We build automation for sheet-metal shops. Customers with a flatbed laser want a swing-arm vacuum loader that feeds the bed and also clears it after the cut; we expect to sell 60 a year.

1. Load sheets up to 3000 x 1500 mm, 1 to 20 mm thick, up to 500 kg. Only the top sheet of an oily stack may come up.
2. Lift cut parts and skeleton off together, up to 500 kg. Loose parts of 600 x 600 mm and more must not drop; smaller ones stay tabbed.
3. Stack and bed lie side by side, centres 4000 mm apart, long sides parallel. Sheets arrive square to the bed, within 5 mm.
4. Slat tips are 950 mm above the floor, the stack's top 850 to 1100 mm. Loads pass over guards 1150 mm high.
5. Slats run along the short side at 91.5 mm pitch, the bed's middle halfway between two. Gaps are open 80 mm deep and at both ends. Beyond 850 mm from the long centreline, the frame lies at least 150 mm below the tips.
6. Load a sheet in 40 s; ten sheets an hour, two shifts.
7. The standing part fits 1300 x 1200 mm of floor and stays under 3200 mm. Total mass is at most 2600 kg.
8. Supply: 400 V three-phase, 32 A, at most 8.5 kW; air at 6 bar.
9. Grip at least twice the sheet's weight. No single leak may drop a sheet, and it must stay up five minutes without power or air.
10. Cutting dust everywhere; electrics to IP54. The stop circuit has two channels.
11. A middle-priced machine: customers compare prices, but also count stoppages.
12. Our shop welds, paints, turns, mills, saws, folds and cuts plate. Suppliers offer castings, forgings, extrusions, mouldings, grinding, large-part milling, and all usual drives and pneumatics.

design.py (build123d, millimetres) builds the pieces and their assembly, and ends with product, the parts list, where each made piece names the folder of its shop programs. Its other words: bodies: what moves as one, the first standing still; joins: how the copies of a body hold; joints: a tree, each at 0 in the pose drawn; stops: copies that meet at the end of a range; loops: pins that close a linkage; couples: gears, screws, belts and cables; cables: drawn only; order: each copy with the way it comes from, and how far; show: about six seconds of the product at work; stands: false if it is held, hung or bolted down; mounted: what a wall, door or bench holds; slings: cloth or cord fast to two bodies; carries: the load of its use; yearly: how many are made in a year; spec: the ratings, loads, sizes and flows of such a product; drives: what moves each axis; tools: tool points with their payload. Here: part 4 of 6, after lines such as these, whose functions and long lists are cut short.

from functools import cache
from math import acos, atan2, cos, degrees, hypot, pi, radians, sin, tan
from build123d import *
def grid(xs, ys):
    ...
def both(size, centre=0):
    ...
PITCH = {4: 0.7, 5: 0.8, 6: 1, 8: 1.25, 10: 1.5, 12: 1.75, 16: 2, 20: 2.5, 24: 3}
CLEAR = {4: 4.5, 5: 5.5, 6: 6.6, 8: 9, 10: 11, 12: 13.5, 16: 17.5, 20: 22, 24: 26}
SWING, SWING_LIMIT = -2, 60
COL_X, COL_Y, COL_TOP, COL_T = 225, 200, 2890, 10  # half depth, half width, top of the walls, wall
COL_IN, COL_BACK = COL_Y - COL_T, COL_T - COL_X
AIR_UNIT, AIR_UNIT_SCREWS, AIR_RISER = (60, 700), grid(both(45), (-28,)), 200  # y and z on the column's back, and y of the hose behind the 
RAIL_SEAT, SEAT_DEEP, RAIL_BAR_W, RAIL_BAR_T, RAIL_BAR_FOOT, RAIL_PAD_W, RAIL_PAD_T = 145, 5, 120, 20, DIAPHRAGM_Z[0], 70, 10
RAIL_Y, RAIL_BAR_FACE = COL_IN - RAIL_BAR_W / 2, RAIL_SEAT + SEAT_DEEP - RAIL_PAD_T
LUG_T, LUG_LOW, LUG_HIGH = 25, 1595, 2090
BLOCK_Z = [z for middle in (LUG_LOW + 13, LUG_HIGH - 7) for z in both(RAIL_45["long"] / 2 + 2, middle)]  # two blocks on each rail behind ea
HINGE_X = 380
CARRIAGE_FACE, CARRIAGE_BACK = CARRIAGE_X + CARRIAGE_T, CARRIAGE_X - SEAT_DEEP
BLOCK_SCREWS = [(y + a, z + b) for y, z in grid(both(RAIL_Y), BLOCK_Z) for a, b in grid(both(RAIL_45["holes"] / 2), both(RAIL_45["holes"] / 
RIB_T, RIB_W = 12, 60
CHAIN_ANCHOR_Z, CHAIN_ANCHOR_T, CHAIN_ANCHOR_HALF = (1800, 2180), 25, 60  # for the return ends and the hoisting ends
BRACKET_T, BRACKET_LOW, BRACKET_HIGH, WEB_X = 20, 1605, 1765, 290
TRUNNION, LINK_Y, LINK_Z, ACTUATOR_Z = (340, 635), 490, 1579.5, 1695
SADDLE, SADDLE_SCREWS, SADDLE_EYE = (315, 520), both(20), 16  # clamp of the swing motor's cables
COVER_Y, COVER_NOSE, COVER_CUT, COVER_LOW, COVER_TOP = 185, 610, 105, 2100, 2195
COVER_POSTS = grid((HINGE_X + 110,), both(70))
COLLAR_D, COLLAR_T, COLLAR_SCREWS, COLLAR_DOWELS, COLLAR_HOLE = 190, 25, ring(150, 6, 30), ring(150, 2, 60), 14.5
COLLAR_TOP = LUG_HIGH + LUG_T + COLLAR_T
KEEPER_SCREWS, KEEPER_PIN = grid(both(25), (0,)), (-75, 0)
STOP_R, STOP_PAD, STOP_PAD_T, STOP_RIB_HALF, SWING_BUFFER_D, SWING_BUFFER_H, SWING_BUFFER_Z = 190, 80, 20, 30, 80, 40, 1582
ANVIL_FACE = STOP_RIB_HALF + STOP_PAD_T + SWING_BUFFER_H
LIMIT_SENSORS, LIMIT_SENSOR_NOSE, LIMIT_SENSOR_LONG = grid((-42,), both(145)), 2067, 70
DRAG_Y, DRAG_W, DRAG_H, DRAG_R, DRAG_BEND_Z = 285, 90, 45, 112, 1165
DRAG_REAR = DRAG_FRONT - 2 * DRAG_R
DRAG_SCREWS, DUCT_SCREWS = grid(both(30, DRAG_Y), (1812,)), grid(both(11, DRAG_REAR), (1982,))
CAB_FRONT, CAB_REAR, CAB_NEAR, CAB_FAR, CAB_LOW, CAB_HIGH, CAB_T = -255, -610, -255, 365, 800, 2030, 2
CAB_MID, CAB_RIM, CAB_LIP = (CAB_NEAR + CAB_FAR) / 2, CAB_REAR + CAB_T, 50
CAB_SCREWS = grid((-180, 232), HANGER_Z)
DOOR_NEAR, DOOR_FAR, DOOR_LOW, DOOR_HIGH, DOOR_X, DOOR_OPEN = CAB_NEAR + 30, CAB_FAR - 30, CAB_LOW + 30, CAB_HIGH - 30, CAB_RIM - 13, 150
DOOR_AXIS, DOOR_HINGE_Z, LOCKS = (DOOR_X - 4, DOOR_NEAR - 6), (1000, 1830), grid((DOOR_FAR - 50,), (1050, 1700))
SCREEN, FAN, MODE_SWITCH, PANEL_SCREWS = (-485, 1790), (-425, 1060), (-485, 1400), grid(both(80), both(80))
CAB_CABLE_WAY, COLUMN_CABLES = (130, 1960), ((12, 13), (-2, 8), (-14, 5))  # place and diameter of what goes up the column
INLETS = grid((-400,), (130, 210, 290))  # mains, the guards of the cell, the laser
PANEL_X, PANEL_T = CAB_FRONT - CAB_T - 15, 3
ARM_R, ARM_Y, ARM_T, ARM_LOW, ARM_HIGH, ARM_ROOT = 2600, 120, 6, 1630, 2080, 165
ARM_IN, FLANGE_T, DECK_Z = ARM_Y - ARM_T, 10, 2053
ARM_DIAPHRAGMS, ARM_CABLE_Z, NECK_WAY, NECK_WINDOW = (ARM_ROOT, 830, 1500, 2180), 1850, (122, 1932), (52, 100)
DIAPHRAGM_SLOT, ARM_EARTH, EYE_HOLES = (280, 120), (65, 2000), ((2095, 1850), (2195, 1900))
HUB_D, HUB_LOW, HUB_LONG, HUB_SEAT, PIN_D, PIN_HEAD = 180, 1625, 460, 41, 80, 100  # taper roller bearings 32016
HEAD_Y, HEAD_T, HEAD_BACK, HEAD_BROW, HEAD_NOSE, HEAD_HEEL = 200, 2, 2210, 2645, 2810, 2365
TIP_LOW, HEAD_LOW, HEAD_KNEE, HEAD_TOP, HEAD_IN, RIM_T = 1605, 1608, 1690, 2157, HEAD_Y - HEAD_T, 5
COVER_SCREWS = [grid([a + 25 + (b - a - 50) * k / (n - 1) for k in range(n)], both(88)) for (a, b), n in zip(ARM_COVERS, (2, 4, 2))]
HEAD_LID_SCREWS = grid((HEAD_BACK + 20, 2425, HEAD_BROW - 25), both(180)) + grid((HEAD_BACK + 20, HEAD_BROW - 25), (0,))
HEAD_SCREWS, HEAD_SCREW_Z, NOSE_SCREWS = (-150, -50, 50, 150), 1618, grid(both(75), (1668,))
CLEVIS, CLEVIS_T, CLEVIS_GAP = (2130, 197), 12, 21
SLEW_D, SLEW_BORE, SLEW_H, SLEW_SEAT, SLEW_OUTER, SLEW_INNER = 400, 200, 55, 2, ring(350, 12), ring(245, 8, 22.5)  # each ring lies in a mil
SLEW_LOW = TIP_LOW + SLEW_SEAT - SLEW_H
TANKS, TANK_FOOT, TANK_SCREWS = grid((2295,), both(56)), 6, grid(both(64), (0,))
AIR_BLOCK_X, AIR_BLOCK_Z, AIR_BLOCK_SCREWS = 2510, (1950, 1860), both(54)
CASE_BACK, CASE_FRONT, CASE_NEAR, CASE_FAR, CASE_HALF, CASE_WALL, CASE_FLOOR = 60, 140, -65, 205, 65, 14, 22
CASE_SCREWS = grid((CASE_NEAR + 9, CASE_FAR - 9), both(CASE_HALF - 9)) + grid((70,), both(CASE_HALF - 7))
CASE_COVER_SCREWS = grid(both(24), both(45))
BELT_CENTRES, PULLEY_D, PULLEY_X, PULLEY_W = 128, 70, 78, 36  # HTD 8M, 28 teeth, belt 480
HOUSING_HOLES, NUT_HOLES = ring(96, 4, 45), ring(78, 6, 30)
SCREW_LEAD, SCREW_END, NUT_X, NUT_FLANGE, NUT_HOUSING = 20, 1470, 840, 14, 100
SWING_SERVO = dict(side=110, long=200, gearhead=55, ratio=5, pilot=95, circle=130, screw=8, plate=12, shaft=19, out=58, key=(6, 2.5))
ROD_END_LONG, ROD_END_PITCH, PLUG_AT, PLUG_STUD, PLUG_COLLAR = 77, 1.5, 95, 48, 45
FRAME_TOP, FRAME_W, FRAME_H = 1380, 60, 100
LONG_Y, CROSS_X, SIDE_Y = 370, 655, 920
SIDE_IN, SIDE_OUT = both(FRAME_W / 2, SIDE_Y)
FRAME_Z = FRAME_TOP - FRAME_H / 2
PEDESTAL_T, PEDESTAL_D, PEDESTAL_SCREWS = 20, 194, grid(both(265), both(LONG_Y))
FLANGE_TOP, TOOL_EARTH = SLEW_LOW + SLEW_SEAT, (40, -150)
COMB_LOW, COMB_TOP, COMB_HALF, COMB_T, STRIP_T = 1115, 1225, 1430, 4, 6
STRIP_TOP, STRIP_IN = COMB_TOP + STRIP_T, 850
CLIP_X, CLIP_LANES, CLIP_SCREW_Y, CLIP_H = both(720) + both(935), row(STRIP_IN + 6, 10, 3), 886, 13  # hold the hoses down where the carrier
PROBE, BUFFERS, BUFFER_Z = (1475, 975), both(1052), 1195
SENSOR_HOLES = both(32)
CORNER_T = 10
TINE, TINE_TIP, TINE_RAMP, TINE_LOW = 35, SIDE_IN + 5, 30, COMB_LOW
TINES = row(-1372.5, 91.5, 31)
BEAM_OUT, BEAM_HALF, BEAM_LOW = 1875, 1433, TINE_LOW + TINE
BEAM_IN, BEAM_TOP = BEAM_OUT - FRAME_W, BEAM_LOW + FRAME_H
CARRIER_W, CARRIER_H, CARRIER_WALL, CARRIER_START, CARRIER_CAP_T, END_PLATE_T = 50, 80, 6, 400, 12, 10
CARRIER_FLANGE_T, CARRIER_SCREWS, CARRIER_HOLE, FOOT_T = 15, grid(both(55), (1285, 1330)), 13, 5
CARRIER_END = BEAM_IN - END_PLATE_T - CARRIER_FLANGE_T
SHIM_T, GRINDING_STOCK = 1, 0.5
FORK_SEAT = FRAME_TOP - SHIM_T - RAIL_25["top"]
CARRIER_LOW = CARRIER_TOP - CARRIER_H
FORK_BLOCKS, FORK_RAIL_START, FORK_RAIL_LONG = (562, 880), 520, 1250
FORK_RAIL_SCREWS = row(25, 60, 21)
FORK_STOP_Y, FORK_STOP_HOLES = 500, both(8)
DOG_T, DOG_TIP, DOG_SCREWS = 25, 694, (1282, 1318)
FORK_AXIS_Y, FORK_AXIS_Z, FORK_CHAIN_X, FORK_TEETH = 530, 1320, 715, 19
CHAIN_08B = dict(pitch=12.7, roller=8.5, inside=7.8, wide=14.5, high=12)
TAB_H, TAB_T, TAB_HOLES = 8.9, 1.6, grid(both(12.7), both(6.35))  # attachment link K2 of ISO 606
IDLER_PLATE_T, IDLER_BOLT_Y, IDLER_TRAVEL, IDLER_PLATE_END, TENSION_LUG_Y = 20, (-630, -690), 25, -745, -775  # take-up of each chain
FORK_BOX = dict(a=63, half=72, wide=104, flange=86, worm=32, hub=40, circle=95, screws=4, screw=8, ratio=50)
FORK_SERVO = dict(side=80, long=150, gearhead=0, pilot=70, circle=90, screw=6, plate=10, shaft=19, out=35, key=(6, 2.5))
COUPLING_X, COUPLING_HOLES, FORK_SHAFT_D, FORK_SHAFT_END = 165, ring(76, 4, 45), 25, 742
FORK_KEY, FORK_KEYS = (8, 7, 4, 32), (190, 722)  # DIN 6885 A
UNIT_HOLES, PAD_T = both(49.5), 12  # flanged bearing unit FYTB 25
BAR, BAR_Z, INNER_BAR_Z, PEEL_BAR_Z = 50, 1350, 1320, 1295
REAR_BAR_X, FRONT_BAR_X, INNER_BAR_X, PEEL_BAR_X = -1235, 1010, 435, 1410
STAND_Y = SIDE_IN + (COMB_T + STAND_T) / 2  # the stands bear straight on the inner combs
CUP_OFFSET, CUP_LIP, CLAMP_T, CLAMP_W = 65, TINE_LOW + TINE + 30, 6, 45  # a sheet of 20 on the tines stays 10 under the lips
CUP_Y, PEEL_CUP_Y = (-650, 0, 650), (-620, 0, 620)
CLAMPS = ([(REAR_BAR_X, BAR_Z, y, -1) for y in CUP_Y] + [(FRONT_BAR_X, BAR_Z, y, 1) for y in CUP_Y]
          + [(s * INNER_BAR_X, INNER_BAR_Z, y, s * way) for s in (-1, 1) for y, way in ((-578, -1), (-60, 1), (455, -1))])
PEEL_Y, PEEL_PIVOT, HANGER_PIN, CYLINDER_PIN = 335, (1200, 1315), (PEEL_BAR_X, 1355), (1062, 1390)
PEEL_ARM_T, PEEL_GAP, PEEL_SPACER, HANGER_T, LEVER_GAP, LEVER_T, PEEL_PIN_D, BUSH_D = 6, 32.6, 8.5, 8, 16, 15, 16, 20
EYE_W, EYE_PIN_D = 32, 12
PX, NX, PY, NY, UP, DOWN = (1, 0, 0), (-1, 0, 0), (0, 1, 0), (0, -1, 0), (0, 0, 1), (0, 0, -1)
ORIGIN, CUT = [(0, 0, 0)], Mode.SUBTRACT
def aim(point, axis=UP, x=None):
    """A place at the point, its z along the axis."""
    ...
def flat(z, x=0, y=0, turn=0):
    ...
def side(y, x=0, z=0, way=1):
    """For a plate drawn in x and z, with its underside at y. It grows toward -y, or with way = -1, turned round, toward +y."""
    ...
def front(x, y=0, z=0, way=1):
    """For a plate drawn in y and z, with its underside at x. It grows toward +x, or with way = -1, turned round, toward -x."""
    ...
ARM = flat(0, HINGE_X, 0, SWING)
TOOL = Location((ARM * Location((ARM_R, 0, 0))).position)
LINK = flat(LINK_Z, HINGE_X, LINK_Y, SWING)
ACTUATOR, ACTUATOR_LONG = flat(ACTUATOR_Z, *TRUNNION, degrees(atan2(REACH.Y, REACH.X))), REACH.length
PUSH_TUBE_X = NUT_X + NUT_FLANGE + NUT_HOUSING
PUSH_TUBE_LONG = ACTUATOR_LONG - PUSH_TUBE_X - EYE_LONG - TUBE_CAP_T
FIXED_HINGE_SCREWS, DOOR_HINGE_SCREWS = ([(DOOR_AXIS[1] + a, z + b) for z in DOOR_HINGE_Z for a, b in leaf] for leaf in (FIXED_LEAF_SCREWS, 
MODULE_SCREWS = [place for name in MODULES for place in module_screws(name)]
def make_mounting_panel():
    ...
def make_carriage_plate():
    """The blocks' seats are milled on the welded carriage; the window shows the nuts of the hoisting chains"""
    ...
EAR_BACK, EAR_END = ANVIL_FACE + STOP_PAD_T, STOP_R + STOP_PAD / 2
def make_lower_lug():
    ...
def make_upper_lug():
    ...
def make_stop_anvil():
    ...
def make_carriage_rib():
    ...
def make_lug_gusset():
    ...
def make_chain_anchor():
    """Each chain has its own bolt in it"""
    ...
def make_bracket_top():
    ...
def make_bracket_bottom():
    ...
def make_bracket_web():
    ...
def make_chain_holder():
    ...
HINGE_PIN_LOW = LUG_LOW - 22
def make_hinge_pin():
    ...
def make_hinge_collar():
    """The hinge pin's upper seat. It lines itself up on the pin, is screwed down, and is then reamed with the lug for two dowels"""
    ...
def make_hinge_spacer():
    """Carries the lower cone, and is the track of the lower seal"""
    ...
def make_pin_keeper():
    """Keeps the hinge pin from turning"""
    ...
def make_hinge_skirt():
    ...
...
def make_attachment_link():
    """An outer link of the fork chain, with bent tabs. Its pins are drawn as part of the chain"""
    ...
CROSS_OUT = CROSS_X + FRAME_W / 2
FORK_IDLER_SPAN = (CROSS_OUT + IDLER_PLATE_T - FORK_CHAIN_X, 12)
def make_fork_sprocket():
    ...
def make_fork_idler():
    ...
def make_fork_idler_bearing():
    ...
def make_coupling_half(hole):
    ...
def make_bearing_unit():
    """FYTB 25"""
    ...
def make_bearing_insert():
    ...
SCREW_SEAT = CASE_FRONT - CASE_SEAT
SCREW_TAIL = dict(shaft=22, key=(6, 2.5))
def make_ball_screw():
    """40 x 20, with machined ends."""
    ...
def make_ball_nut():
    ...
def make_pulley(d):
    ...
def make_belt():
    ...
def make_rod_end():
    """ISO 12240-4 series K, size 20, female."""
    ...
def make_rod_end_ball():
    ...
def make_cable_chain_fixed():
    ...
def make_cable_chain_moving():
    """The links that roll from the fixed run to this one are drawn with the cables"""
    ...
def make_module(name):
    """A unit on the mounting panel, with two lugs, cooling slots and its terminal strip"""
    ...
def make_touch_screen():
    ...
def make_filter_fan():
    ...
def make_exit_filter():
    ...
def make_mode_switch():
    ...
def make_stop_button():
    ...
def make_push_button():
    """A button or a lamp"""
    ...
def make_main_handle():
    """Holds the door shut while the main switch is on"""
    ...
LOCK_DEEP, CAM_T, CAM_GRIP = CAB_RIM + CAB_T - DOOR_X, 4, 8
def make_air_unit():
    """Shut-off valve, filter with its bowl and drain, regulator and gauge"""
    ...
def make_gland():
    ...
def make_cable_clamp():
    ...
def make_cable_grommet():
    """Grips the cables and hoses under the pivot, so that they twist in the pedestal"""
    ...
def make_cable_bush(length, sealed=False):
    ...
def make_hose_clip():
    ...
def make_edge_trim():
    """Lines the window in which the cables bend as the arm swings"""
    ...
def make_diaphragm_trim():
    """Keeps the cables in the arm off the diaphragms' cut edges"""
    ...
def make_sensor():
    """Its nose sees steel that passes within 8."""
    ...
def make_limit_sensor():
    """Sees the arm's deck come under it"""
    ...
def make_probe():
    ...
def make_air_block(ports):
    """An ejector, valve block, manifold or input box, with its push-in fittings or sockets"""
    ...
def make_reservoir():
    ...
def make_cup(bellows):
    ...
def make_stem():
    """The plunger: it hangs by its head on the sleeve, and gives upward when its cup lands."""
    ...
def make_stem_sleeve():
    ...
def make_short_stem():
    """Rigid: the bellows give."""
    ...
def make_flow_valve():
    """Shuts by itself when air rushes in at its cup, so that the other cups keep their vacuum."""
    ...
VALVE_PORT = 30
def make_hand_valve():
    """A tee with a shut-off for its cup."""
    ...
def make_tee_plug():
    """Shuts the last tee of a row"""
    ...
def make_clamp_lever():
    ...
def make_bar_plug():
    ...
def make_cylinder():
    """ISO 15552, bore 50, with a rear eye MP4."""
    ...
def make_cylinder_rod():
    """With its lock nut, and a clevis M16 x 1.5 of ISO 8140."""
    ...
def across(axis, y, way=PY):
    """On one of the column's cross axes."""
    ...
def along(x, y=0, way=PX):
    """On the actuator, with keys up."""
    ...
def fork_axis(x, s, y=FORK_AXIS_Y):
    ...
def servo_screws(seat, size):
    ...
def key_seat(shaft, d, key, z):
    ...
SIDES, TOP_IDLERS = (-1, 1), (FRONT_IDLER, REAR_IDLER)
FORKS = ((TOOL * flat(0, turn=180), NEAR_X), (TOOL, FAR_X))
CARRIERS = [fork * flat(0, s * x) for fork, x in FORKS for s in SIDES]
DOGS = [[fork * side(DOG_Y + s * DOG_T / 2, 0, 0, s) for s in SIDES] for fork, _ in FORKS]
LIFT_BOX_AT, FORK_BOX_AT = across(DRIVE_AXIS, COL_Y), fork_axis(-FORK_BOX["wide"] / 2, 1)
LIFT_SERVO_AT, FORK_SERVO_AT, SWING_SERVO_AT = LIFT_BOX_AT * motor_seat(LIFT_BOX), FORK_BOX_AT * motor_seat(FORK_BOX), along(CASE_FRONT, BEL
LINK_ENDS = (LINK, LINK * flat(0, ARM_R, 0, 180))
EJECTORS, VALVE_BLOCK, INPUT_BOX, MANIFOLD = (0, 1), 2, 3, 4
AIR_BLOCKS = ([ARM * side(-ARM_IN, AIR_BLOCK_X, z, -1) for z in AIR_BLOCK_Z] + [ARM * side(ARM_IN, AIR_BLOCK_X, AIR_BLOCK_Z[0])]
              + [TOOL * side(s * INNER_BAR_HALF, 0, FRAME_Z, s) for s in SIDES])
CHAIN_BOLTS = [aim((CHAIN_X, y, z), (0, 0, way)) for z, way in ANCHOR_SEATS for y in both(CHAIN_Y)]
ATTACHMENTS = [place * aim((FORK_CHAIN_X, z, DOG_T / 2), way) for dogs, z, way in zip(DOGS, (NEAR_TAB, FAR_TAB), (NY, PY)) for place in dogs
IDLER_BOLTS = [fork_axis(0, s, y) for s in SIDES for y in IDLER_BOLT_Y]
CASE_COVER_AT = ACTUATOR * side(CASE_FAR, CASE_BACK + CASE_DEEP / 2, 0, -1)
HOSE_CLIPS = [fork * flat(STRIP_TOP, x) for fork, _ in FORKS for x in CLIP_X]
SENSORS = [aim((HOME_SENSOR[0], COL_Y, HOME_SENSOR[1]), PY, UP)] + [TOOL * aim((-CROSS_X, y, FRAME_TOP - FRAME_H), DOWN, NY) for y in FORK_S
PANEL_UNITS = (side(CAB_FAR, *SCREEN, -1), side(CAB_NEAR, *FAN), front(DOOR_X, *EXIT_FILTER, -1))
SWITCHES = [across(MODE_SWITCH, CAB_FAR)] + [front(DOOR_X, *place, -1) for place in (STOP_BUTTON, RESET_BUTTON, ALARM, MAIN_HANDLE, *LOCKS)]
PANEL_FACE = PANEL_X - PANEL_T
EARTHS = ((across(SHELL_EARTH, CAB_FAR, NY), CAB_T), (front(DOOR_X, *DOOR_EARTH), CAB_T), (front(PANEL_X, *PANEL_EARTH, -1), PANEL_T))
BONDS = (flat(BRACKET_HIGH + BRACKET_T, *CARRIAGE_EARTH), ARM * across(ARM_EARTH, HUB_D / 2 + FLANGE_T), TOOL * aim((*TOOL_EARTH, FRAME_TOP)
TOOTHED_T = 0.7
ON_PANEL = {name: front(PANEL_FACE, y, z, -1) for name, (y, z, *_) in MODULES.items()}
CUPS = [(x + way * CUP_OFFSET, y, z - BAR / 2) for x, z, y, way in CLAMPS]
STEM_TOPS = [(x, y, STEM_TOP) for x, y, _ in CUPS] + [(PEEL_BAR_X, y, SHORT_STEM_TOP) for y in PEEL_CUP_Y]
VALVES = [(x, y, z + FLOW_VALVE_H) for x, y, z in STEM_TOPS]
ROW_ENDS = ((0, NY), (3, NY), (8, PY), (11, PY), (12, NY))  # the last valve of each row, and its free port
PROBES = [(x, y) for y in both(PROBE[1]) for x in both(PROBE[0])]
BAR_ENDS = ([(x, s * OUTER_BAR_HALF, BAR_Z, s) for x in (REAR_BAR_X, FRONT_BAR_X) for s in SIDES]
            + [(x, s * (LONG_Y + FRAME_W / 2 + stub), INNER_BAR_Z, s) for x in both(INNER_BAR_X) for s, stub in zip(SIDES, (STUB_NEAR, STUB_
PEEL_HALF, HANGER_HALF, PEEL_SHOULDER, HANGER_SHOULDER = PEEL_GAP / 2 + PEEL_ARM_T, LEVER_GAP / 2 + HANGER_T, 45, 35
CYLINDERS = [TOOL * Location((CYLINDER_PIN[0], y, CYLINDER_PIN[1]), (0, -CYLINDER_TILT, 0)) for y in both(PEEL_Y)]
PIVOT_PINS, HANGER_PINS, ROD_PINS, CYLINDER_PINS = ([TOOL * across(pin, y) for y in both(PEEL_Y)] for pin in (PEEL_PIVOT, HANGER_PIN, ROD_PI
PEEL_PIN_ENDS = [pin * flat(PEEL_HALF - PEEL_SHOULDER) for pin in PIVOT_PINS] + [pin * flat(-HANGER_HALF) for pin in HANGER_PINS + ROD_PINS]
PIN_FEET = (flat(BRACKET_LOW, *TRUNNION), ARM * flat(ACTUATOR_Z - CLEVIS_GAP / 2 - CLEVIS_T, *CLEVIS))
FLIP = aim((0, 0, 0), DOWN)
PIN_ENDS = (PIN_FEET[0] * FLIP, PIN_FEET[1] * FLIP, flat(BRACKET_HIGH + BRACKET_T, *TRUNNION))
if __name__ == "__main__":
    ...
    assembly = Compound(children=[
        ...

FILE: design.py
        *[place * flat(-LOCK_DEEP - CAM_T) * FLIP * make_button_screw(6, 10) for place in SWITCHES[5:]],  # Lock screw
        *[front(x, y, z, -1) * make_button_screw(5, 12) for x, places in ((CAB_RIM - 6, FIXED_HINGE_SCREWS), (DOOR_AXIS[0], DOOR_HINGE_SCREWS)) for y, z in places],  # Door screw
        *[front(x + CAB_T, y, z) * make_clinch_nut(5) for x, places in ((CAB_RIM, FIXED_HINGE_SCREWS), (DOOR_X, DOOR_HINGE_SCREWS)) for y, z in places],  # Door nut
        *[unit * flat(-CAB_T, x, y) * FLIP * make_clinch_nut(4) for unit in PANEL_UNITS for x, y in PANEL_SCREWS],  # Bezel nut
        *[front(PANEL_X, y, z) * make_clinch_nut(5) for y, z in MODULE_SCREWS],  # Module nut
        *[place * make_earth_stud() for place, _ in EARTHS],  # Earth stud
        *[place * make_sleeve(6.4, 11, TOOTHED_T) for place in [stud * flat(sheet) for stud, sheet in EARTHS] + list(BONDS)],  # Earth washer
        *[place * flat(sheet + TOOTHED_T) * make_nut(6, 5.2) for place, sheet in EARTHS],  # Earth nut
        *[place * flat(TOOTHED_T) * make_cap_screw(6, 10) for place in BONDS],  # Earth screw
        front(CAB_FRONT - CAB_T, *CAB_CABLE_WAY, -1) * make_cable_bush(COL_BACK - CAB_FRONT + CAB_T, sealed=True),  # Cabinet bush-1
        front(PANEL_FACE) * make_mounting_panel(),  # Mounting panel-1
        *[front(PANEL_X, y, z) * make_sleeve(8.4, 20, 15) for y, z in CAB_SCREWS],  # Panel spacer
        *[front(PANEL_FACE, y, z, -1) * make_cap_screw(8, 35) for y, z in CAB_SCREWS],  # Cabinet screw
        ON_PANEL["Lift drive"] * make_module("Lift drive"),  # Lift drive-1
        ON_PANEL["Swing drive"] * make_module("Swing drive"),  # Swing drive-1
        ON_PANEL["Fork drive"] * make_module("Fork drive"),  # Fork drive-1
        ON_PANEL["Controller"] * make_module("Controller"),  # Controller-1
        ON_PANEL["Safety relay"] * make_module("Safety relay"),  # Safety relay-1
        ON_PANEL["Power supply"] * make_module("Power supply"),  # Power supply-1
        ON_PANEL["Isolator"] * make_module("Isolator"),  # Isolator-1
        ON_PANEL["Contactor"] * make_module("Contactor"),  # Contactor-1
        ON_PANEL["Lift breaker"] * make_module("Lift breaker"),  # Lift breaker-1
        ON_PANEL["Swing breaker"] * make_module("Swing breaker"),  # Swing breaker-1
        ON_PANEL["Fork breaker"] * make_module("Fork breaker"),  # Fork breaker-1
        ON_PANEL["Supply breaker"] * make_module("Supply breaker"),  # Supply breaker-1
        *[front(PANEL_FACE - 2, y, z, -1) * make_button_screw(5, 8) for y, z in MODULE_SCREWS],  # Module screw
        PANEL_UNITS[0] * make_touch_screen(),  # Touch screen-1
        PANEL_UNITS[1] * make_filter_fan(),  # Filter fan-1
        PANEL_UNITS[2] * make_exit_filter(),  # Exit filter-1
        *[unit * flat(5, x, y) * make_button_screw(4, 10) for unit in PANEL_UNITS for x, y in PANEL_SCREWS],  # Bezel screw
        SWITCHES[0] * make_mode_switch(),  # Mode switch-1
        SWITCHES[1] * make_stop_button(),  # Stop button-1
        SWITCHES[2] * make_push_button(),  # Reset button-1
        SWITCHES[3] * make_push_button(),  # Alarm-1
        SWITCHES[4] * make_main_handle(),  # Main handle-1
        *[place * flat(-CAB_T) * FLIP * make_nut(22, 6) for place in SWITCHES],  # Switch nut
        *[flat(CAB_LOW, x, y) * FLIP * make_gland() for x, y in INLETS],  # Gland
        *[flat(CAB_LOW + CAB_T, x, y) * make_nut(25, 6) for x, y in INLETS],  # Gland nut
        front(-COL_X, *AIR_UNIT, -1) * make_air_unit(),  # Air unit-1
        *[front(-COL_X, *AIR_UNIT, -1) * flat(3, x, y) * make_cap_screw(6, 12) for x, y in AIR_UNIT_SCREWS],  # Air unit screw
        *[place * make_sensor() for place in SENSORS],  # Sensor
        *[place * flat(30, x) * make_cap_screw(4, 35) for place in SENSORS for x in SENSOR_HOLES],  # Sensor screw
        flat(0, DRAG_REAR, DRAG_Y) * make_cable_chain_fixed(),  # Cable chain fixed run-1
        side(DRAG_Y) * make_cable_chain_moving(),  # Cable chain moving run-1
        *[across(place, DRAG_Y + DRAG_W / 2 + CAB_T) * make_button_screw(5, 8) for place in DUCT_SCREWS],  # Duct screw
        *[front(CARRIAGE_FACE, y, z) * make_button_screw(5, 12) for y, z in DRAG_SCREWS],  # Chain holder screw

        *[flat(z, RAIL_SEAT, y, -90) * make_lift_block() for y, z in grid(both(RAIL_Y), BLOCK_Z)],  # Lift block
        front(CARRIAGE_BACK) * make_carriage_plate(),  # Carriage plate-1
        *[front(CARRIAGE_FACE, y, z) * make_cap_screw(10, 35) for y, z in BLOCK_SCREWS],  # Lift block screw
        flat(LUG_LOW, HINGE_X) * make_lower_lug(),  # Lower lug-1
        flat(LUG_HIGH, HINGE_X) * make_upper_lug(),  # Upper lug-1
        *[flat(0, HINGE_X, 0, s * SWING_LIMIT) * side(y) * make_stop_anvil() for s, y in zip(SIDES, (-ANVIL_FACE, EAR_BACK))],  # Stop anvil
        *[side(y + RIB_T / 2, CARRIAGE_FACE) * make_carriage_rib() for y in both(RAIL_Y)],  # Carriage rib
        *[side(y + RIB_T / 2, CARRIAGE_FACE, LUG_LOW) * make_lug_gusset() for y in both(RAIL_Y) + both(55)],  # Lug gusset
        *[flat(z) * make_chain_anchor() for z in CHAIN_ANCHOR_Z],  # Chain anchor
        *[place * make_chain_bolt() for place in CHAIN_BOLTS],  # Chain bolt
        *[place * FLIP * make_nut(16, 14.8, 4.8) for place in CHAIN_BOLTS],  # Chain nut
        *[place * flat(CHAIN_ANCHOR_T) * make_nut(16, 14.8) for place in CHAIN_BOLTS],  # Chain lock nut
        flat(BRACKET_HIGH) * make_bracket_top(),  # Bracket top-1
        flat(BRACKET_LOW) * make_bracket_bottom(),  # Bracket bottom-1
        front(WEB_X - 10) * make_bracket_web(),  # Bracket web-1
        front(CARRIAGE_FACE - 6) * make_chain_holder(),  # Chain holder-1
        flat(BRACKET_HIGH + BRACKET_T, *SADDLE) * make_cable_clamp(),  # Cable clamp-1
        *[flat(BRACKET_HIGH + BRACKET_T + 26, SADDLE[0] + x, SADDLE[1]) * make_cap_screw(5, 35) for x in SADDLE_SCREWS],  # Cable clamp screw

        flat(HINGE_PIN_LOW, HINGE_X) * make_hinge_pin(),  # Hinge pin-1
        flat(LUG_LOW + LUG_T, HINGE_X) * make_hinge_spacer(),  # Hinge spacer-1
        flat(LUG_LOW, HINGE_X) * FLIP * make_lock_nut(PIN_D, 105, 15),  # Hinge nut-1
        flat(LUG_HIGH + LUG_T, HINGE_X) * make_hinge_collar(),  # Hinge collar-1
        *[flat(COLLAR_TOP, HINGE_X + x, y) * make_cap_screw(12, 45) for x, y in COLLAR_SCREWS],  # Collar screw
        *[flat(LUG_HIGH, HINGE_X + x, y) * make_dowel(16, LUG_T + COLLAR_T) for x, y in COLLAR_DOWELS],  # Collar dowel
        *[flat(LIMIT_SENSOR_NOSE, HINGE_X + x, y) * make_limit_sensor() for x, y in LIMIT_SENSORS],  # Limit sensor
        *[flat(LUG_HIGH + LUG_T, HINGE_X + x, y) * make_nut(12, 6) for x, y in LIMIT_SENSORS],  # Limit sensor nut
        flat(COLLAR_TOP, HINGE_X) * make_pin_keeper(),  # Pin keeper-1
        *[flat(COLLAR_TOP + 8, HINGE_X + x, y) * make_cap_screw(10, 25) for x, y in KEEPER_SCREWS + [KEEPER_PIN]],  # Keeper screw
        *[flat(LUG_HIGH + LUG_T, x, y) * make_standoff() for x, y in COVER_POSTS],  # Standoff
        flat(COVER_LOW) * make_hinge_skirt(),  # Hinge skirt-1
        flat(COVER_TOP) * make_hinge_lid(),  # Hinge lid-1
        *[flat(COVER_TOP + 2, x, y) * make_button_screw(8, 12) for x, y in COVER_POSTS],  # Hinge lid screw

        ARM * flat(HUB_LOW) * make_arm_hub(),  # Arm hub-1
        *[ARM * place * make_taper_bearing(True) for place in (flat(HUB_LOW + 12), flat(HUB_LOW + HUB_LONG - 12) * FLIP)],  # Hinge bearing cone
        *[ARM * place * make_taper_bearing(False) for place in (flat(HUB_LOW + 12), flat(HUB_LOW + HUB_LONG - 12) * FLIP)],  # Hinge bearing cup
        *[ARM * flat(z) * make_sleeve(100, 125, 10) for z in (HUB_LOW, HUB_LOW + HUB_LONG - 10)],  # Hinge seal
        *[ARM * side(y) * make_arm_side() for y in (-ARM_IN, ARM_Y)],  # Arm side
        ARM * flat(ARM_LOW) * make_arm_floor(),  # Arm floor-1
        ARM * flat(DECK_Z) * make_arm_deck(),  # Arm deck-1
        ARM * side(-HUB_D / 2) * make_arm_neck(),  # Arm neck-1
        ARM * side(HUB_D / 2 + FLANGE_T) * make_cable_neck(),  # Cable neck-1
        ARM * side(HUB_D / 2 + FLANGE_T, *NECK_WAY) * make_edge_trim(),  # Edge trim-1
        *[ARM * front(x) * make_arm_diaphragm() for x in ARM_DIAPHRAGMS],  # Arm diaphragm
        *[ARM * front(x, 0, ARM_CABLE_Z) * make_diaphragm_trim() for x in ARM_DIAPHRAGMS],  # Diaphragm trim
        *[ARM * across(place, s * ARM_Y, (0, s, 0)) * make_button_screw(8, 10) for s in SIDES for place in EYE_HOLES],  # Arm side screw
        *[ARM * side(y) * make_stop_pad() for y in (-STOP_RIB_HALF, STOP_RIB_HALF + STOP_PAD_T)],  # Stop pad
        ARM * front(STOP_R - STOP_PAD_T / 2) * make_stop_rib(),  # Stop rib-1
        *[ARM * across((STOP_R, SWING_BUFFER_Z), s * (STOP_RIB_HALF + STOP_PAD_T), (0, s, 0)) * make_swing_buffer() for s in SIDES],  # Swing buffer
        ARM * flat(TIP_LOW, ARM_R) * make_tip_plate(),  # Tip plate-1
        ARM * front(HEAD_NOSE - HEAD_T - FLANGE_T) * make_nose_plate(),  # Nose plate-1
        *[ARM * flat(z) * make_clevis_lug() for z in (ACTUATOR_Z - CLEVIS_GAP / 2 - CLEVIS_T, ACTUATOR_Z + CLEVIS_GAP / 2)],  # Clevis lug
        ARM * flat(DECK_Z + FLANGE_T) * make_root_cover(),  # Root cover-1
        ARM * flat(DECK_Z + FLANGE_T) * make_middle_cover(),  # Middle cover-1
        ARM * flat(DECK_Z + FLANGE_T) * make_tip_cover(),  # Tip cover-1
        *[ARM * flat(DECK_Z + FLANGE_T + 2, x, y) * make_button_screw(5, 10) for cover in COVER_SCREWS for x, y in cover],  # Arm cover screw
        *[ARM * side(y) * make_head_side() for y in (-HEAD_IN, HEAD_Y)],  # Head side
        ARM * side(HEAD_IN) * make_head_front(),  # Head front-1
        ARM * front(HEAD_BACK) * make_head_back(),  # Head back-1
        *[ARM * aim((HEAD_HEEL, y, HEAD_LOW), (cos(CHEEK_LEAN), 0, sin(CHEEK_LEAN)), PY) * make_head_cheek() for y in (-HEAD_IN, ARM_Y + 1)],  # Head cheek
        ARM * flat(HEAD_TOP - RIM_T) * make_head_rim(),  # Head rim-1
        ARM * flat(HEAD_TOP) * make_head_lid(),  # Head lid-1
        *[ARM * flat(HEAD_TOP + HEAD_T, x, y) * make_button_screw(5, 8) for x, y in HEAD_LID_SCREWS],  # Head lid screw
        *[ARM * front(HEAD_NOSE, y, HEAD_SCREW_Z) * make_button_screw(6, 12) for y in HEAD_SCREWS],  # Head screw
        *[ARM * front(HEAD_NOSE, y, z) * make_button_screw(8, 12) for y, z in NOSE_SCREWS],  # Nose screw
        *[ARM * flat(ARM_LOW + FLANGE_T, x, y) * make_reservoir() for x, y in TANKS],  # Reservoir
        *[ARM * flat(ARM_LOW + FLANGE_T + TANK_FOOT, x + a, y + b) * make_cap_screw(8, 16) for x, y in TANKS for a, b in TANK_SCREWS],  # Reservoir screw
        *[AIR_BLOCKS[k] * make_air_block(4) for k in EJECTORS],  # Ejector
        AIR_BLOCKS[VALVE_BLOCK] * make_air_block(9),  # Valve block-1
        AIR_BLOCKS[INPUT_BOX] * make_air_block(8),  # Input box-1
        AIR_BLOCKS[MANIFOLD] * make_air_block(7),  # Vacuum manifold-1
        *[place * flat(5, x) * make_cap_screw(4, 10) for place in AIR_BLOCKS for x in AIR_BLOCK_SCREWS],  # Air block screw
        ARM * flat(SLEW_LOW, ARM_R) * make_slewing_ring(False),  # Slewing ring outer-1
        *[ARM * flat(ARM_LOW, ARM_R + x, y) * make_cap_screw(16, 55) for x, y in SLEW_OUTER],  # Outer ring screw

        ACTUATOR * front(CASE_BACK) * make_belt_case(),  # Belt case-1
        ACTUATOR * front(CASE_BACK - 12) * make_case_back(),  # Case back-1
        *[ACTUATOR * front(CASE_BACK - 12, y, z, -1) * make_cap_screw(6, 25) for y, z in CASE_SCREWS],  # Case screw
        CASE_COVER_AT * make_case_cover(),  # Case cover-1
        *[CASE_COVER_AT * flat(5, x, y) * make_button_screw(5, 12) for x, y in CASE_COVER_SCREWS],  # Case cover screw
        *[ACTUATOR * flat(z) * make_trunnion_ear() for z in (-CASE_HALF, CASE_HALF - 20)],  # Trunnion ear
        *[ACTUATOR * aim((0, 0, s * (CASE_HALF - 20)), (0, 0, s)) * make_trunnion_bush() for s in SIDES],  # Trunnion bush
        PIN_FEET[0] * flat(-26) * make_trunnion_pin(),  # Trunnion pin-1
        PIN_FEET[1] * flat(-26) * make_clevis_pin(),  # Clevis pin-1
        *[end * make_sleeve(17, 30, 3) for end in PIN_ENDS],  # Pin washer
        *[end * flat(3) * make_nut(16, 14.8, 4.8) for end in PIN_ENDS],  # Pin nut
        along(SCREW_SEAT + HOUSING_LIFT) * make_bearing_housing(),  # Bearing housing-1
        *[along(SCREW_SEAT + HOUSING_LIFT + 18) * Location(p) * make_cap_screw(8, 25) for p in HOUSING_HOLES],  # Housing screw
        *[along(SCREW_SEAT + x) * make_ball_bearing(30, 62, 16, False) for x in (0, 16)],  # Screw bearing outer
        *[along(SCREW_SEAT + x) * make_ball_bearing(30, 62, 16, True) for x in (0, 16)],  # Screw bearing inner
        along(SCREW_SEAT, 0, NX) * make_lock_nut(30, 45, 7),  # Screw nut-1
        along(0) * make_ball_screw(),  # Ball screw-1
        along(SCREW_END) * make_screw_guide(),  # Screw guide-1
        along(SCREW_END + 25) * make_cap_screw(10, 45),  # Guide screw-1
        along(PULLEY_X) * make_pulley(SCREW_TAIL["shaft"]),  # Screw pulley-1
        along(PULLEY_X, BELT_CENTRES) * make_pulley(SWING_SERVO["shaft"]),  # Motor pulley-1
        ACTUATOR * front(PULLEY_X + 3) * make_belt(),  # Toothed belt-1
        SWING_SERVO_AT * make_swing_servo(),  # Swing servo-1
        SWING_SERVO_AT * make_swing_servo_rotor(),  # Swing servo rotor-1
        SWING_SERVO_AT * make_swing_servo_output(),  # Swing servo output-1
        *[place * make_cap_screw(8, 25) for place in servo_screws(SWING_SERVO_AT, SWING_SERVO)],  # Swing servo screw
        along(NUT_X) * make_ball_nut(),  # Ball nut-1
        *[along(NUT_X) * Location(p) * FLIP * make_cap_screw(8, 30) for p in NUT_HOLES],  # Ball nut screw
        along(NUT_X + NUT_FLANGE) * make_nut_housing(),  # Nut housing-1
        along(PUSH_TUBE_X) * make_push_tube(),  # Push tube-1
        ACTUATOR * front(PUSH_TUBE_X + PUSH_TUBE_LONG) * make_tube_cap(),  # Tube cap-1
        ACTUATOR * flat(-10, ACTUATOR_LONG) * make_tube_eye(),  # Tube eye-1
        ACTUATOR * flat(-10, ACTUATOR_LONG) * make_sleeve(20.03, 23.05, 20),  # Eye bush-1

        LINK * aim((PLUG_AT + PLUG_COLLAR, 0, 0), PX, NY) * make_link_tube(),  # Link tube-1
        LINK_ENDS[0] * front(PLUG_AT - PLUG_STUD) * make_link_plug(),  # Link plug-1
        LINK_ENDS[1] * front(PLUG_AT - PLUG_STUD) * make_left_link_plug(),  # Left link plug-1
        LINK_ENDS[0] * front(ROD_END_LONG) * make_nut(20, 10),  # Link nut-1
        LINK_ENDS[1] * front(ROD_END_LONG) * make_nut(20, 10),  # Left link nut-1
        LINK_ENDS[0] * make_rod_end(),  # Rod end-1
        LINK_ENDS[1] * make_rod_end(),  # Left rod end-1
        LINK_ENDS[0] * make_rod_end_ball(),  # Rod end ball-1
        LINK_ENDS[1] * make_rod_end_ball(),  # Left rod end ball-1
        *[end * turn * flat(12.5) * make_link_spacer() for end, turn in zip(LINK_ENDS, (flat(0), FLIP))],  # Link spacer
        *[end * turn * flat(12.5) * make_cap_screw(20, 60) for end, turn in zip(LINK_ENDS, (FLIP, flat(0)))],  # Link screw

        TOOL * flat(SLEW_LOW) * make_slewing_ring(True),  # Slewing ring inner-1
        *[TOOL * flat(SLEW_LOW + 33, x, y) * make_cap_screw(16, 50) for x, y in SLEW_INNER],  # Inner ring screw
        TOOL * flat(FRAME_TOP) * make_pedestal_plate(),  # Pedestal plate-1
        TOOL * flat(FRAME_TOP) * make_cable_grommet(),  # Cable grommet-1
        TOOL * flat(FRAME_TOP + PEDESTAL_T) * make_pedestal_tube(),  # Pedestal tube-1
        *[TOOL * flat(FRAME_TOP + PEDESTAL_T, turn=45 * k) * side(5) * make_pedestal_gusset() for k in range(8)],  # Pedestal gusset
        TOOL * flat(FLANGE_TOP - PEDESTAL_T) * make_pedestal_flange(),  # Pedestal flange-1
        *[TOOL * flat(FRAME_TOP + PEDESTAL_T, x, y) * make_cap_screw(16, 140) for x, y in PEDESTAL_SCREWS],  # Pedestal screw
        *[TOOL * flat(FRAME_TOP - FRAME_H, x, y) * FLIP * make_sleeve(17, 30, 3) for x, y in PEDESTAL_SCREWS],  # Pedestal washer
        *[TOOL * flat(FRAME_TOP - FRAME_H - 3, x, y) * FLIP * make_nut(16, 14.8) for x, y in PEDESTAL_SCREWS],  # Pedestal nut
        *[TOOL * front(s * LONG_HALF, s * LONG_Y, FRAME_Z, -s) * make_long_tube() for s in SIDES],  # Long tube
        *[TOOL * flat(FRAME_TOP - FRAME_H, x, y) * make_frame_sleeve() for x, y in PEDESTAL_SCREWS],  # Frame sleeve
        *[TOOL * side(SIDE_IN, x, FRAME_Z) * make_cross_tube() for x in both(CROSS_X)],  # Cross tube
        *[TOOL * front(0, y, FRAME_TOP - FRAME_W / 2) * make_side_tube() for y in both(SIDE_Y)],  # Side tube
        TOOL * side(-LONG_Y - FRAME_W / 2, 0, FRAME_Z) * make_middle_tube(),  # Middle tube-1
        *[TOOL * flat(STRIP_TOP, x, y) * make_post() for y, x in grid(both(SIDE_Y), (-CROSS_X, 0, CROSS_X))],  # Post
        *[TOOL * place * make_near_corner_plate() for place in (flat(FRAME_TOP, turn=180), aim((0, 0, FRAME_TOP + CORNER_T), DOWN))],  # Near corner plate
        *[TOOL * place * make_far_corner_plate() for place in (aim((0, 0, FRAME_TOP + CORNER_T), DOWN, NX), flat(FRAME_TOP))],  # Far corner plate
        *[fork * flat(COMB_TOP) * make_stripper_strip() for fork, _ in FORKS],  # Stripper strip
        *[fork * side(y) * make_stripper_comb() for fork, _ in FORKS for y in (SIDE_IN + COMB_T, SIDE_OUT)],  # Stripper comb
        *[fork * front(s * COMB_HALF, SIDE_Y, (COMB_LOW + COMB_TOP) / 2, s) * make_stripper_end() for fork, _ in FORKS for s in SIDES],  # Stripper end
        *[place * make_hose_clip() for place in HOSE_CLIPS],  # Hose clip
        *[place * flat(CLIP_H, 0, CLIP_SCREW_Y) * make_button_screw(5, 20) for place in HOSE_CLIPS],  # Hose clip screw
        *[fork * aim((x, SIDE_OUT, BUFFER_Z), PY) * make_buffer() for fork, _ in FORKS for x in BUFFERS],  # Buffer
        *[fork * aim((x, SIDE_OUT - COMB_T, BUFFER_Z), NY) * make_nut(8, 6.8, 2.4) for fork, _ in FORKS for x in BUFFERS],  # Buffer nut
        *[TOOL * flat(COMB_TOP, x, y, 90) * make_probe() for x, y in PROBES],  # Probe
        *[TOOL * flat(STRIP_TOP, x, y) * make_nut(16, 14.8, 4.8) for x, y in PROBES],  # Probe nut
        *[TOOL * side(s * STAND_Y, x, 0, s) * make_bar_stand() for x in (REAR_BAR_X, FRONT_BAR_X) for s in SIDES],  # Bar stand
        *[TOOL * side(s * OUTER_BAR_HALF, x, BAR_Z, s) * make_cup_bar() for x, s in ((REAR_BAR_X, 1), (FRONT_BAR_X, -1))],  # Cup bar
        *[TOOL * side(-s * INNER_BAR_HALF, s * INNER_BAR_X, INNER_BAR_Z, -s) * make_inner_bar() for s in SIDES],  # Inner bar
        *[TOOL * side(-LONG_Y - FRAME_W / 2, x, INNER_BAR_Z) * make_long_stub() for x in both(INNER_BAR_X)],  # Long stub
        *[TOOL * side(LONG_Y + FRAME_W / 2, x, INNER_BAR_Z, -1) * make_short_stub() for x in both(INNER_BAR_X)],  # Short stub
        *[TOOL * side(y, x, z, -s) * make_bar_plug() for x, y, z, s in BAR_ENDS],  # Bar plug
        *[TOOL * side(y + way * CLAMP_W / 2, x, z, way) * make_cup_clamp() for x, z, y, way in CLAMPS],  # Cup clamp
        *[TOOL * aim((x - way * BAR / 2, y, z), (-way, 0, 0), UP) * make_clamp_lever() for x, z, y, way in CLAMPS],  # Clamp lever
        *[TOOL * flat(0, x, y) * make_stem() for x, y, _ in CUPS],  # Stem
        *[TOOL * flat(0, x, y) * make_stem_sleeve() for x, y, _ in CUPS],  # Stem sleeve
        *[TOOL * flat(0, PEEL_BAR_X, y) * make_short_stem() for y in PEEL_CUP_Y],  # Short stem
        *[TOOL * flat(z - CLAMP_T - 12, x, y) * make_nut(24, 12) for x, y, z in CUPS],  # Lower stem nut
        *[TOOL * flat(PEEL_BAR_Z - BAR / 2 - 12, PEEL_BAR_X, y) * make_nut(24, 12) for y in PEEL_CUP_Y],  # Lower stem nut
        *[TOOL * flat(z, x, y) * make_nut(24, 12) for x, y, z in CUPS],  # Upper stem nut
        *[TOOL * flat(PEEL_BAR_Z + BAR / 2, PEEL_BAR_X, y) * make_nut(24, 12) for y in PEEL_CUP_Y],  # Upper stem nut
        *[TOOL * Location(place) * make_flow_valve() for place in STEM_TOPS],  # Flow valve
        *[TOOL * Location(place) * make_hand_valve() for place in VALVES],  # Hand valve
        *[TOOL * Location(VALVES[k]) * aim((0, 22 * way[1], VALVE_PORT), way) * make_tee_plug() for k, way in ROW_ENDS],  # Tee plug
        *[TOOL * flat(CUP_LIP, x, y) * make_cup(False) for x, y, _ in CUPS],  # Flat cup
        *[TOOL * flat(CUP_LIP, PEEL_BAR_X, y) * make_cup(True) for y in PEEL_CUP_Y],  # Bellows cup
        *[TOOL * side(y + off) * make_peel_arm() for y in both(PEEL_Y) for off in (-PEEL_GAP / 2, PEEL_HALF)],  # Peel arm
        *[TOOL * side(y + LEVER_T / 2) * make_peel_lever() for y in both(PEEL_Y)],  # Peel lever
        TOOL * side(PEEL_BAR_HALF, PEEL_BAR_X, PEEL_BAR_Z) * make_peel_bar(),  # Peel bar-1
        *[TOOL * side(s * PEEL_BAR_HALF, PEEL_BAR_X, PEEL_BAR_Z, -s) * make_bar_cap() for s in SIDES],  # Bar cap
        *[TOOL * side(y + off, *HANGER_PIN) * make_peel_hanger() for y in both(PEEL_Y) for off in (-LEVER_GAP / 2, HANGER_HALF)],  # Peel hanger
        *[place * make_cylinder() for place in CYLINDERS],  # Peel cylinder
        *[place * make_cylinder_rod() for place in CYLINDERS],  # Peel cylinder rod
        *[pin * flat(-LEVER_T / 2) * make_peel_bush() for pins in zip(PIVOT_PINS, HANGER_PINS, ROD_PINS) for pin in pins],  # Peel bush
        *[pin * flat(y) * make_sleeve(PEEL_PIN_D + 0.2, 30, PEEL_SPACER) for pin in PIVOT_PINS for y in (-PEEL_GAP / 2, PEEL_GAP / 2 - PEEL_SPACER)],  # Peel spacer
        *[pin * flat(PEEL_HALF) * make_shoulder_screw(PEEL_PIN_D, PEEL_SHOULDER) for pin in PIVOT_PINS],  # Peel screw
        *[pin * flat(HANGER_HALF) * make_sleeve(17, 30, 3) for pin in HANGER_PINS + ROD_PINS],  # Lever washer
        *[pin * flat(HANGER_SHOULDER - HANGER_HALF) * make_shoulder_screw(PEEL_PIN_D, HANGER_SHOULDER) for pin in HANGER_PINS + ROD_PINS],  # Lever screw
        *[pin * flat(PEEL_HALF) * make_shoulder_screw(EYE_PIN_D, PEEL_SHOULDER) for pin in CYLINDER_PINS],  # Cylinder screw
        *[end * FLIP * make_sleeve(13, 24, 2.5) for end in PEEL_PIN_ENDS],  # Peel washer
        *[end * FLIP * flat(2.5) * make_nut(12, 10.8, 3.6) for end in PEEL_PIN_ENDS],  # Peel nut
        *[pin * flat(PEEL_HALF - PEEL_SHOULDER) * FLIP * make_sleeve(10.5, 20, 2) for pin in CYLINDER_PINS],  # Cylinder washer
        *[pin * flat(PEEL_HALF - PEEL_SHOULDER - 2) * FLIP * make_nut(10, 8.4, 3) for pin in CYLINDER_PINS],  # Cylinder nut

        *[fork * front(-BEAM_HALF, BEAM_OUT - FRAME_W / 2, BEAM_LOW + FRAME_H / 2) * make_fork_beam() for fork, _ in FORKS],  # Fork beam
        *[fork * front(s * BEAM_HALF, BEAM_OUT - FRAME_W / 2, BEAM_LOW + FRAME_H / 2, s) * make_beam_cap() for fork, _ in FORKS for s in SIDES],  # Beam cap
        *[fork * side(BEAM_OUT, x, TINE_LOW + TINE / 2) * make_tine() for fork, _ in FORKS for x in TINES],  # Tine
        *[place * side(CARRIER_START, 0, CARRIER_LOW + CARRIER_H / 2, -1) * make_carrier() for place in CARRIERS],  # Carrier
        *[place * side(CARRIER_START) * make_carrier_cap() for place in CARRIERS],  # Carrier cap
        *[place * side(CARRIER_END + CARRIER_FLANGE_T) * make_carrier_flange() for place in CARRIERS],  # Carrier flange
        *[place * side(BEAM_IN) * make_carrier_plate() for place in CARRIERS],  # Carrier plate
        *[place * flat(BEAM_TOP) * make_carrier_foot() for place in CARRIERS],  # Carrier foot
        *[place * front(-END_PLATE_T / 2, BEAM_IN, BEAM_TOP + FOOT_T) * make_carrier_gusset() for place in CARRIERS],  # Carrier gusset
        *[place * across(hole, BEAM_IN) * make_sleeve(10.5, 20, 2) for place in CARRIERS for hole in CARRIER_SCREWS],  # Carrier washer
        *[place * across(hole, BEAM_IN + 2) * make_cap_screw(10, 25) for place in CARRIERS for hole in CARRIER_SCREWS],  # Carrier screw
        *[place * side(FORK_RAIL_START, 0, FORK_SEAT, -1) * make_fork_rail() for place in CARRIERS],  # Fork rail
        *[place * flat(FORK_SEAT + 13, 0, FORK_RAIL_START + y) * make_cap_screw(6, 20) for place in CARRIERS for y in FORK_RAIL_SCREWS],  # Fork rail screw
        *[place * flat(FORK_SEAT, 0, FORK_STOP_Y) * make_end_stop(44, 24, 6, FORK_STOP_HOLES) for place in CARRIERS],  # Fork stop
        *[place * flat(FORK_SEAT + 16, x, FORK_STOP_Y) * make_cap_screw(6, 25) for place in CARRIERS for x in FORK_STOP_HOLES],  # Fork stop screw
        *[place * side(y, 0, FORK_SEAT, -1) * make_fork_block() for place in CARRIERS for y in FORK_BLOCKS],  # Fork block
        *[place * flat(FRAME_TOP - SHIM_T, 0, y) * make_block_shim() for place in CARRIERS for y in FORK_BLOCKS],  # Block shim
        *[place * flat(FRAME_TOP + CORNER_T, x, y) * make_button_screw(6, 18) for place in CARRIERS for x, y in fork_block_screws(0)],  # Fork block screw
        *[place * make_near_dog() for place in DOGS[0]],  # Near dog
        *[place * make_far_dog() for place in DOGS[1]],  # Far dog
        *[place * make_attachment_link() for place in ATTACHMENTS],  # Attachment link
        *[place * flat(TAB_T, x, y) * make_cap_screw(4, 10) for place in ATTACHMENTS for x, y in TAB_HOLES],  # Fork chain screw
        *[place * side(CARRIER_START - CARRIER_CAP_T - DOG_T, 0, z) * make_cap_screw(8, 35) for place in CARRIERS for z in DOG_SCREWS],  # Dog screw
        TOOL * front(FORK_BOX["wide"] / 2) * make_gearbox_bracket(),  # Gearbox bracket-1
        FORK_BOX_AT * make_fork_gearbox(),  # Fork gearbox-1
        FORK_BOX_AT * make_fork_worm(),  # Fork worm-1
        FORK_BOX_AT * make_fork_worm_wheel(),  # Fork worm wheel-1
        *[FORK_BOX_AT * Location(p) * make_cap_screw(8, 20) for p in gearbox_taps(FORK_BOX, FORK_BOX["wide"] + 8)],  # Fork gearbox screw
        FORK_SERVO_AT * make_fork_servo(),  # Fork servo-1
        FORK_SERVO_AT * make_fork_servo_rotor(),  # Fork servo rotor-1
        *[place * make_cap_screw(6, 20) for place in servo_screws(FORK_SERVO_AT, FORK_SERVO)],  # Fork servo screw
        *[fork_axis(COUPLING_X, s) * FLIP * make_coupling_half(8) for s in SIDES],  # Inner coupling half
        *[fork_axis(COUPLING_X, s) * make_coupling_half(CLEAR[8]) for s in SIDES],  # Outer coupling half
        *[fork_axis(COUPLING_X + 14, s) * Location(p) * make_cap_screw(8, 25) for s in SIDES for p in COUPLING_HOLES],  # Coupling screw
        *[fork_axis(COUPLING_X + 2, s) * make_fork_shaft() for s in SIDES],  # Fork shaft
        *[key_seat(fork_axis(0, s), FORK_SHAFT_D, FORK_KEY, x) * make_key(FORK_KEY) for s in SIDES for x in FORK_KEYS],  # Fork key
        *[fork_axis(LONG_HALF, s) * FLIP * make_bearing_pad() for s in SIDES],  # Bearing pad

        *[place * flat(LONG_HALF) * make_idler_sleeve() for place in IDLER_BOLTS],  # Idler sleeve
        *[TOOL * front(x - IDLER_PLATE_T / 2, 0, FORK_AXIS_Z) * make_idler_plate() for x in both(CROSS_OUT + IDLER_PLATE_T / 2)],  # Idler plate
        *[TOOL * side(TENSION_LUG_Y + (s - 1) * END_PLATE_T / 2, s * (CROSS_OUT + IDLER_PLATE_T / 2), FORK_AXIS_Z, s) * make_tension_lug() for s in SIDES],  # Tension lug
        *[TOOL * across((x, FORK_AXIS_Z), TENSION_LUG_Y - END_PLATE_T, NY) * make_cap_screw(8, 55) for x in both(CROSS_OUT + IDLER_PLATE_T / 2)],  # Tension screw
        *[fork_axis(LONG_HALF - PAD_T, s) * FLIP * make_bearing_unit() for s in SIDES],  # Bearing unit
        *[fork_axis(LONG_HALF - PAD_T, s) * FLIP * make_bearing_insert() for s in SIDES],  # Bearing insert
        *[fork_axis(LONG_HALF - PAD_T - 14, s) * flat(0, y) * FLIP * make_cap_screw(10, 25) for s in SIDES for y in UNIT_HOLES],  # Bearing unit screw
        *[fork_axis(FORK_CHAIN_X, s) * make_fork_sprocket() for s in SIDES],  # Fork sprocket
        *[fork_axis(FORK_CHAIN_X, s, -FORK_AXIS_Y) * make_fork_idler() for s in SIDES],  # Fork idler
        *[fork_axis(FORK_CHAIN_X, s, -FORK_AXIS_Y) * make_fork_idler_bearing() for s in SIDES],  # Fork idler bearing
        *[fork_axis(FORK_CHAIN_X + FORK_IDLER_SPAN[1], s, -FORK_AXIS_Y) * make_cap_screw(12, 40) for s in SIDES],  # Fork idler screw
        *[place * flat(CROSS_OUT + IDLER_PLATE_T) * make_sleeve(13, 24, 2.5) for place in IDLER_BOLTS],  # Idler plate washer
        *[place * flat(CROSS_OUT + IDLER_PLATE_T + 2.5) * make_cap_screw(12, 100) for place in IDLER_BOLTS],  # Idler plate screw
        *[place * flat(LONG_HALF) * FLIP * make_sleeve(13, 24, 2.5) for place in IDLER_BOLTS],  # Fork idler washer
        *[place * flat(LONG_HALF - 2.5) * FLIP * make_nut(12, 10.8, 3.6) for place in IDLER_BOLTS],  # Fork idler nut
        *[TOOL * front(x - CHAIN_08B["wide"] / 2) * make_fork_chain() for x in both(FORK_CHAIN_X)],  # Fork chain
    ])


# The parts list

S235, S355, DC01, C45 = "mild steel S235", "structural steel S355", "steel DC01", "steel C45"
ALUMINIUM, STEEL, PA6, NBR = "aluminium 6061-T6", "bearing steel 100Cr6", "PA6", "rubber NBR"
ORANGE, BLACK, GREY, BLUE = "#e8571c paint", "#2f2f32 paint", "#c9ccd1 paint", "#1c2a4a paint"
PIECES, COUNT = {}, {}


def listed(names):
    """Notes names such as "8 Gusset, Sill" with their counts."""
    found = []
    for entry in names.split(", "):
        count, _, name = entry.partition(" ") if entry[0].isdigit() else ("1", "", entry)
        COUNT[name] = int(count)
        found.append(name)
    return found


def made(names, material, finish):
    for name in listed(names):
        PIECES[name] = {"folder": name.lower().replace(" ", "_").replace("-", "_"), "material": material, "finish": finish}


def standard(size, names, **more):
    for name in listed(names):
        PIECES[name] = {"bought": size, **more}


def bought(names, what, material, finish, grams=None, threads=None):
    standard(what, names, material=material, finish=finish, **({"grams": grams} if grams else {}), **({"threads": threads} if threads else {}))


def thread(d, length, places=ORIGIN, way=UP, male=False, pitch=None):
    return [{"male": male, "d": d, "pitch": pitch or PITCH[d], "from": list(p), "to": list(Vector(p) + Vector(way) * length)} for p in places]


def gearbox_threads(gear, servo):
    deep = 2 * gear["screw"]
    return (thread(gear["screw"], deep, gearbox_taps(gear, 0)) + thread(gear["screw"], deep, gearbox_taps(gear, gear["wide"]), DOWN)
            + thread(servo["screw"], gear["flange"] - gear["half"], motor_taps(gear, servo), NY))


def stem_threads(seat, top):
    return thread(16, 16, [(0, 0, seat - 16)], male=True) + thread(12, 12, [(0, 0, top)], male=True)


def sleeve_thread(span):
    return thread(24, span[1] - span[0], [(0, 0, span[0])], male=True)


def shoulder_screws(names, d, length):
    *_, tail, tail_long = SHOULDER_SCREWS[d]
    bought(names, f"shoulder screw ISO 7379 {d} x {length}, M{tail}", "alloy steel 42CrMo4", "blackened steel", threads=thread(tail, tail_long, [(0, 0, -length)], DOWN, True))


made("Floor plate, Base plate, Column cap side, Column drive side, Column back, Column front, Column web, 6 Column diaphragm, Sill, 8 Gusset, 2 Cabinet hanger, Column lid, Prop seat", S235, BLACK)
made("Prop", S235, ORANGE)
made("2 Rail bar, 4 Rail pad", S355, BLACK)
made("Take-up axle, 2 Fork shaft, Hinge spacer, Hinge collar", C45, "steel")
made("Link plug, Left link plug", S355, "steel")
made("8 Block shim", DC01, "steel")
made("Bearing cap, 2 Axle cap, 4 Axle spacer, Pin keeper, Case back, 2 Trunnion ear, 2 Link spacer, Bearing housing, 2 Idler plate", S235, "zinc steel")
made("Drive shaft, 2 Idler axle, Hinge pin, Trunnion pin, Clevis pin", "alloy steel 42CrMo4", "steel")  # bought quenched and tempered
made("Cabinet shell, Cabinet roof, Cabinet floor, 2 Cabinet rail, Cabinet door, Duct, Duct end", DC01, GREY)
made("Mounting panel", "galvanised steel DX51D", "zinc steel")
made("Carriage plate, Lower lug, Upper lug, 2 Chain anchor, Arm hub, Tip plate, 2 Clevis lug, Nut housing, Tube eye, Pedestal flange, 62 Tine", S355, ORANGE)
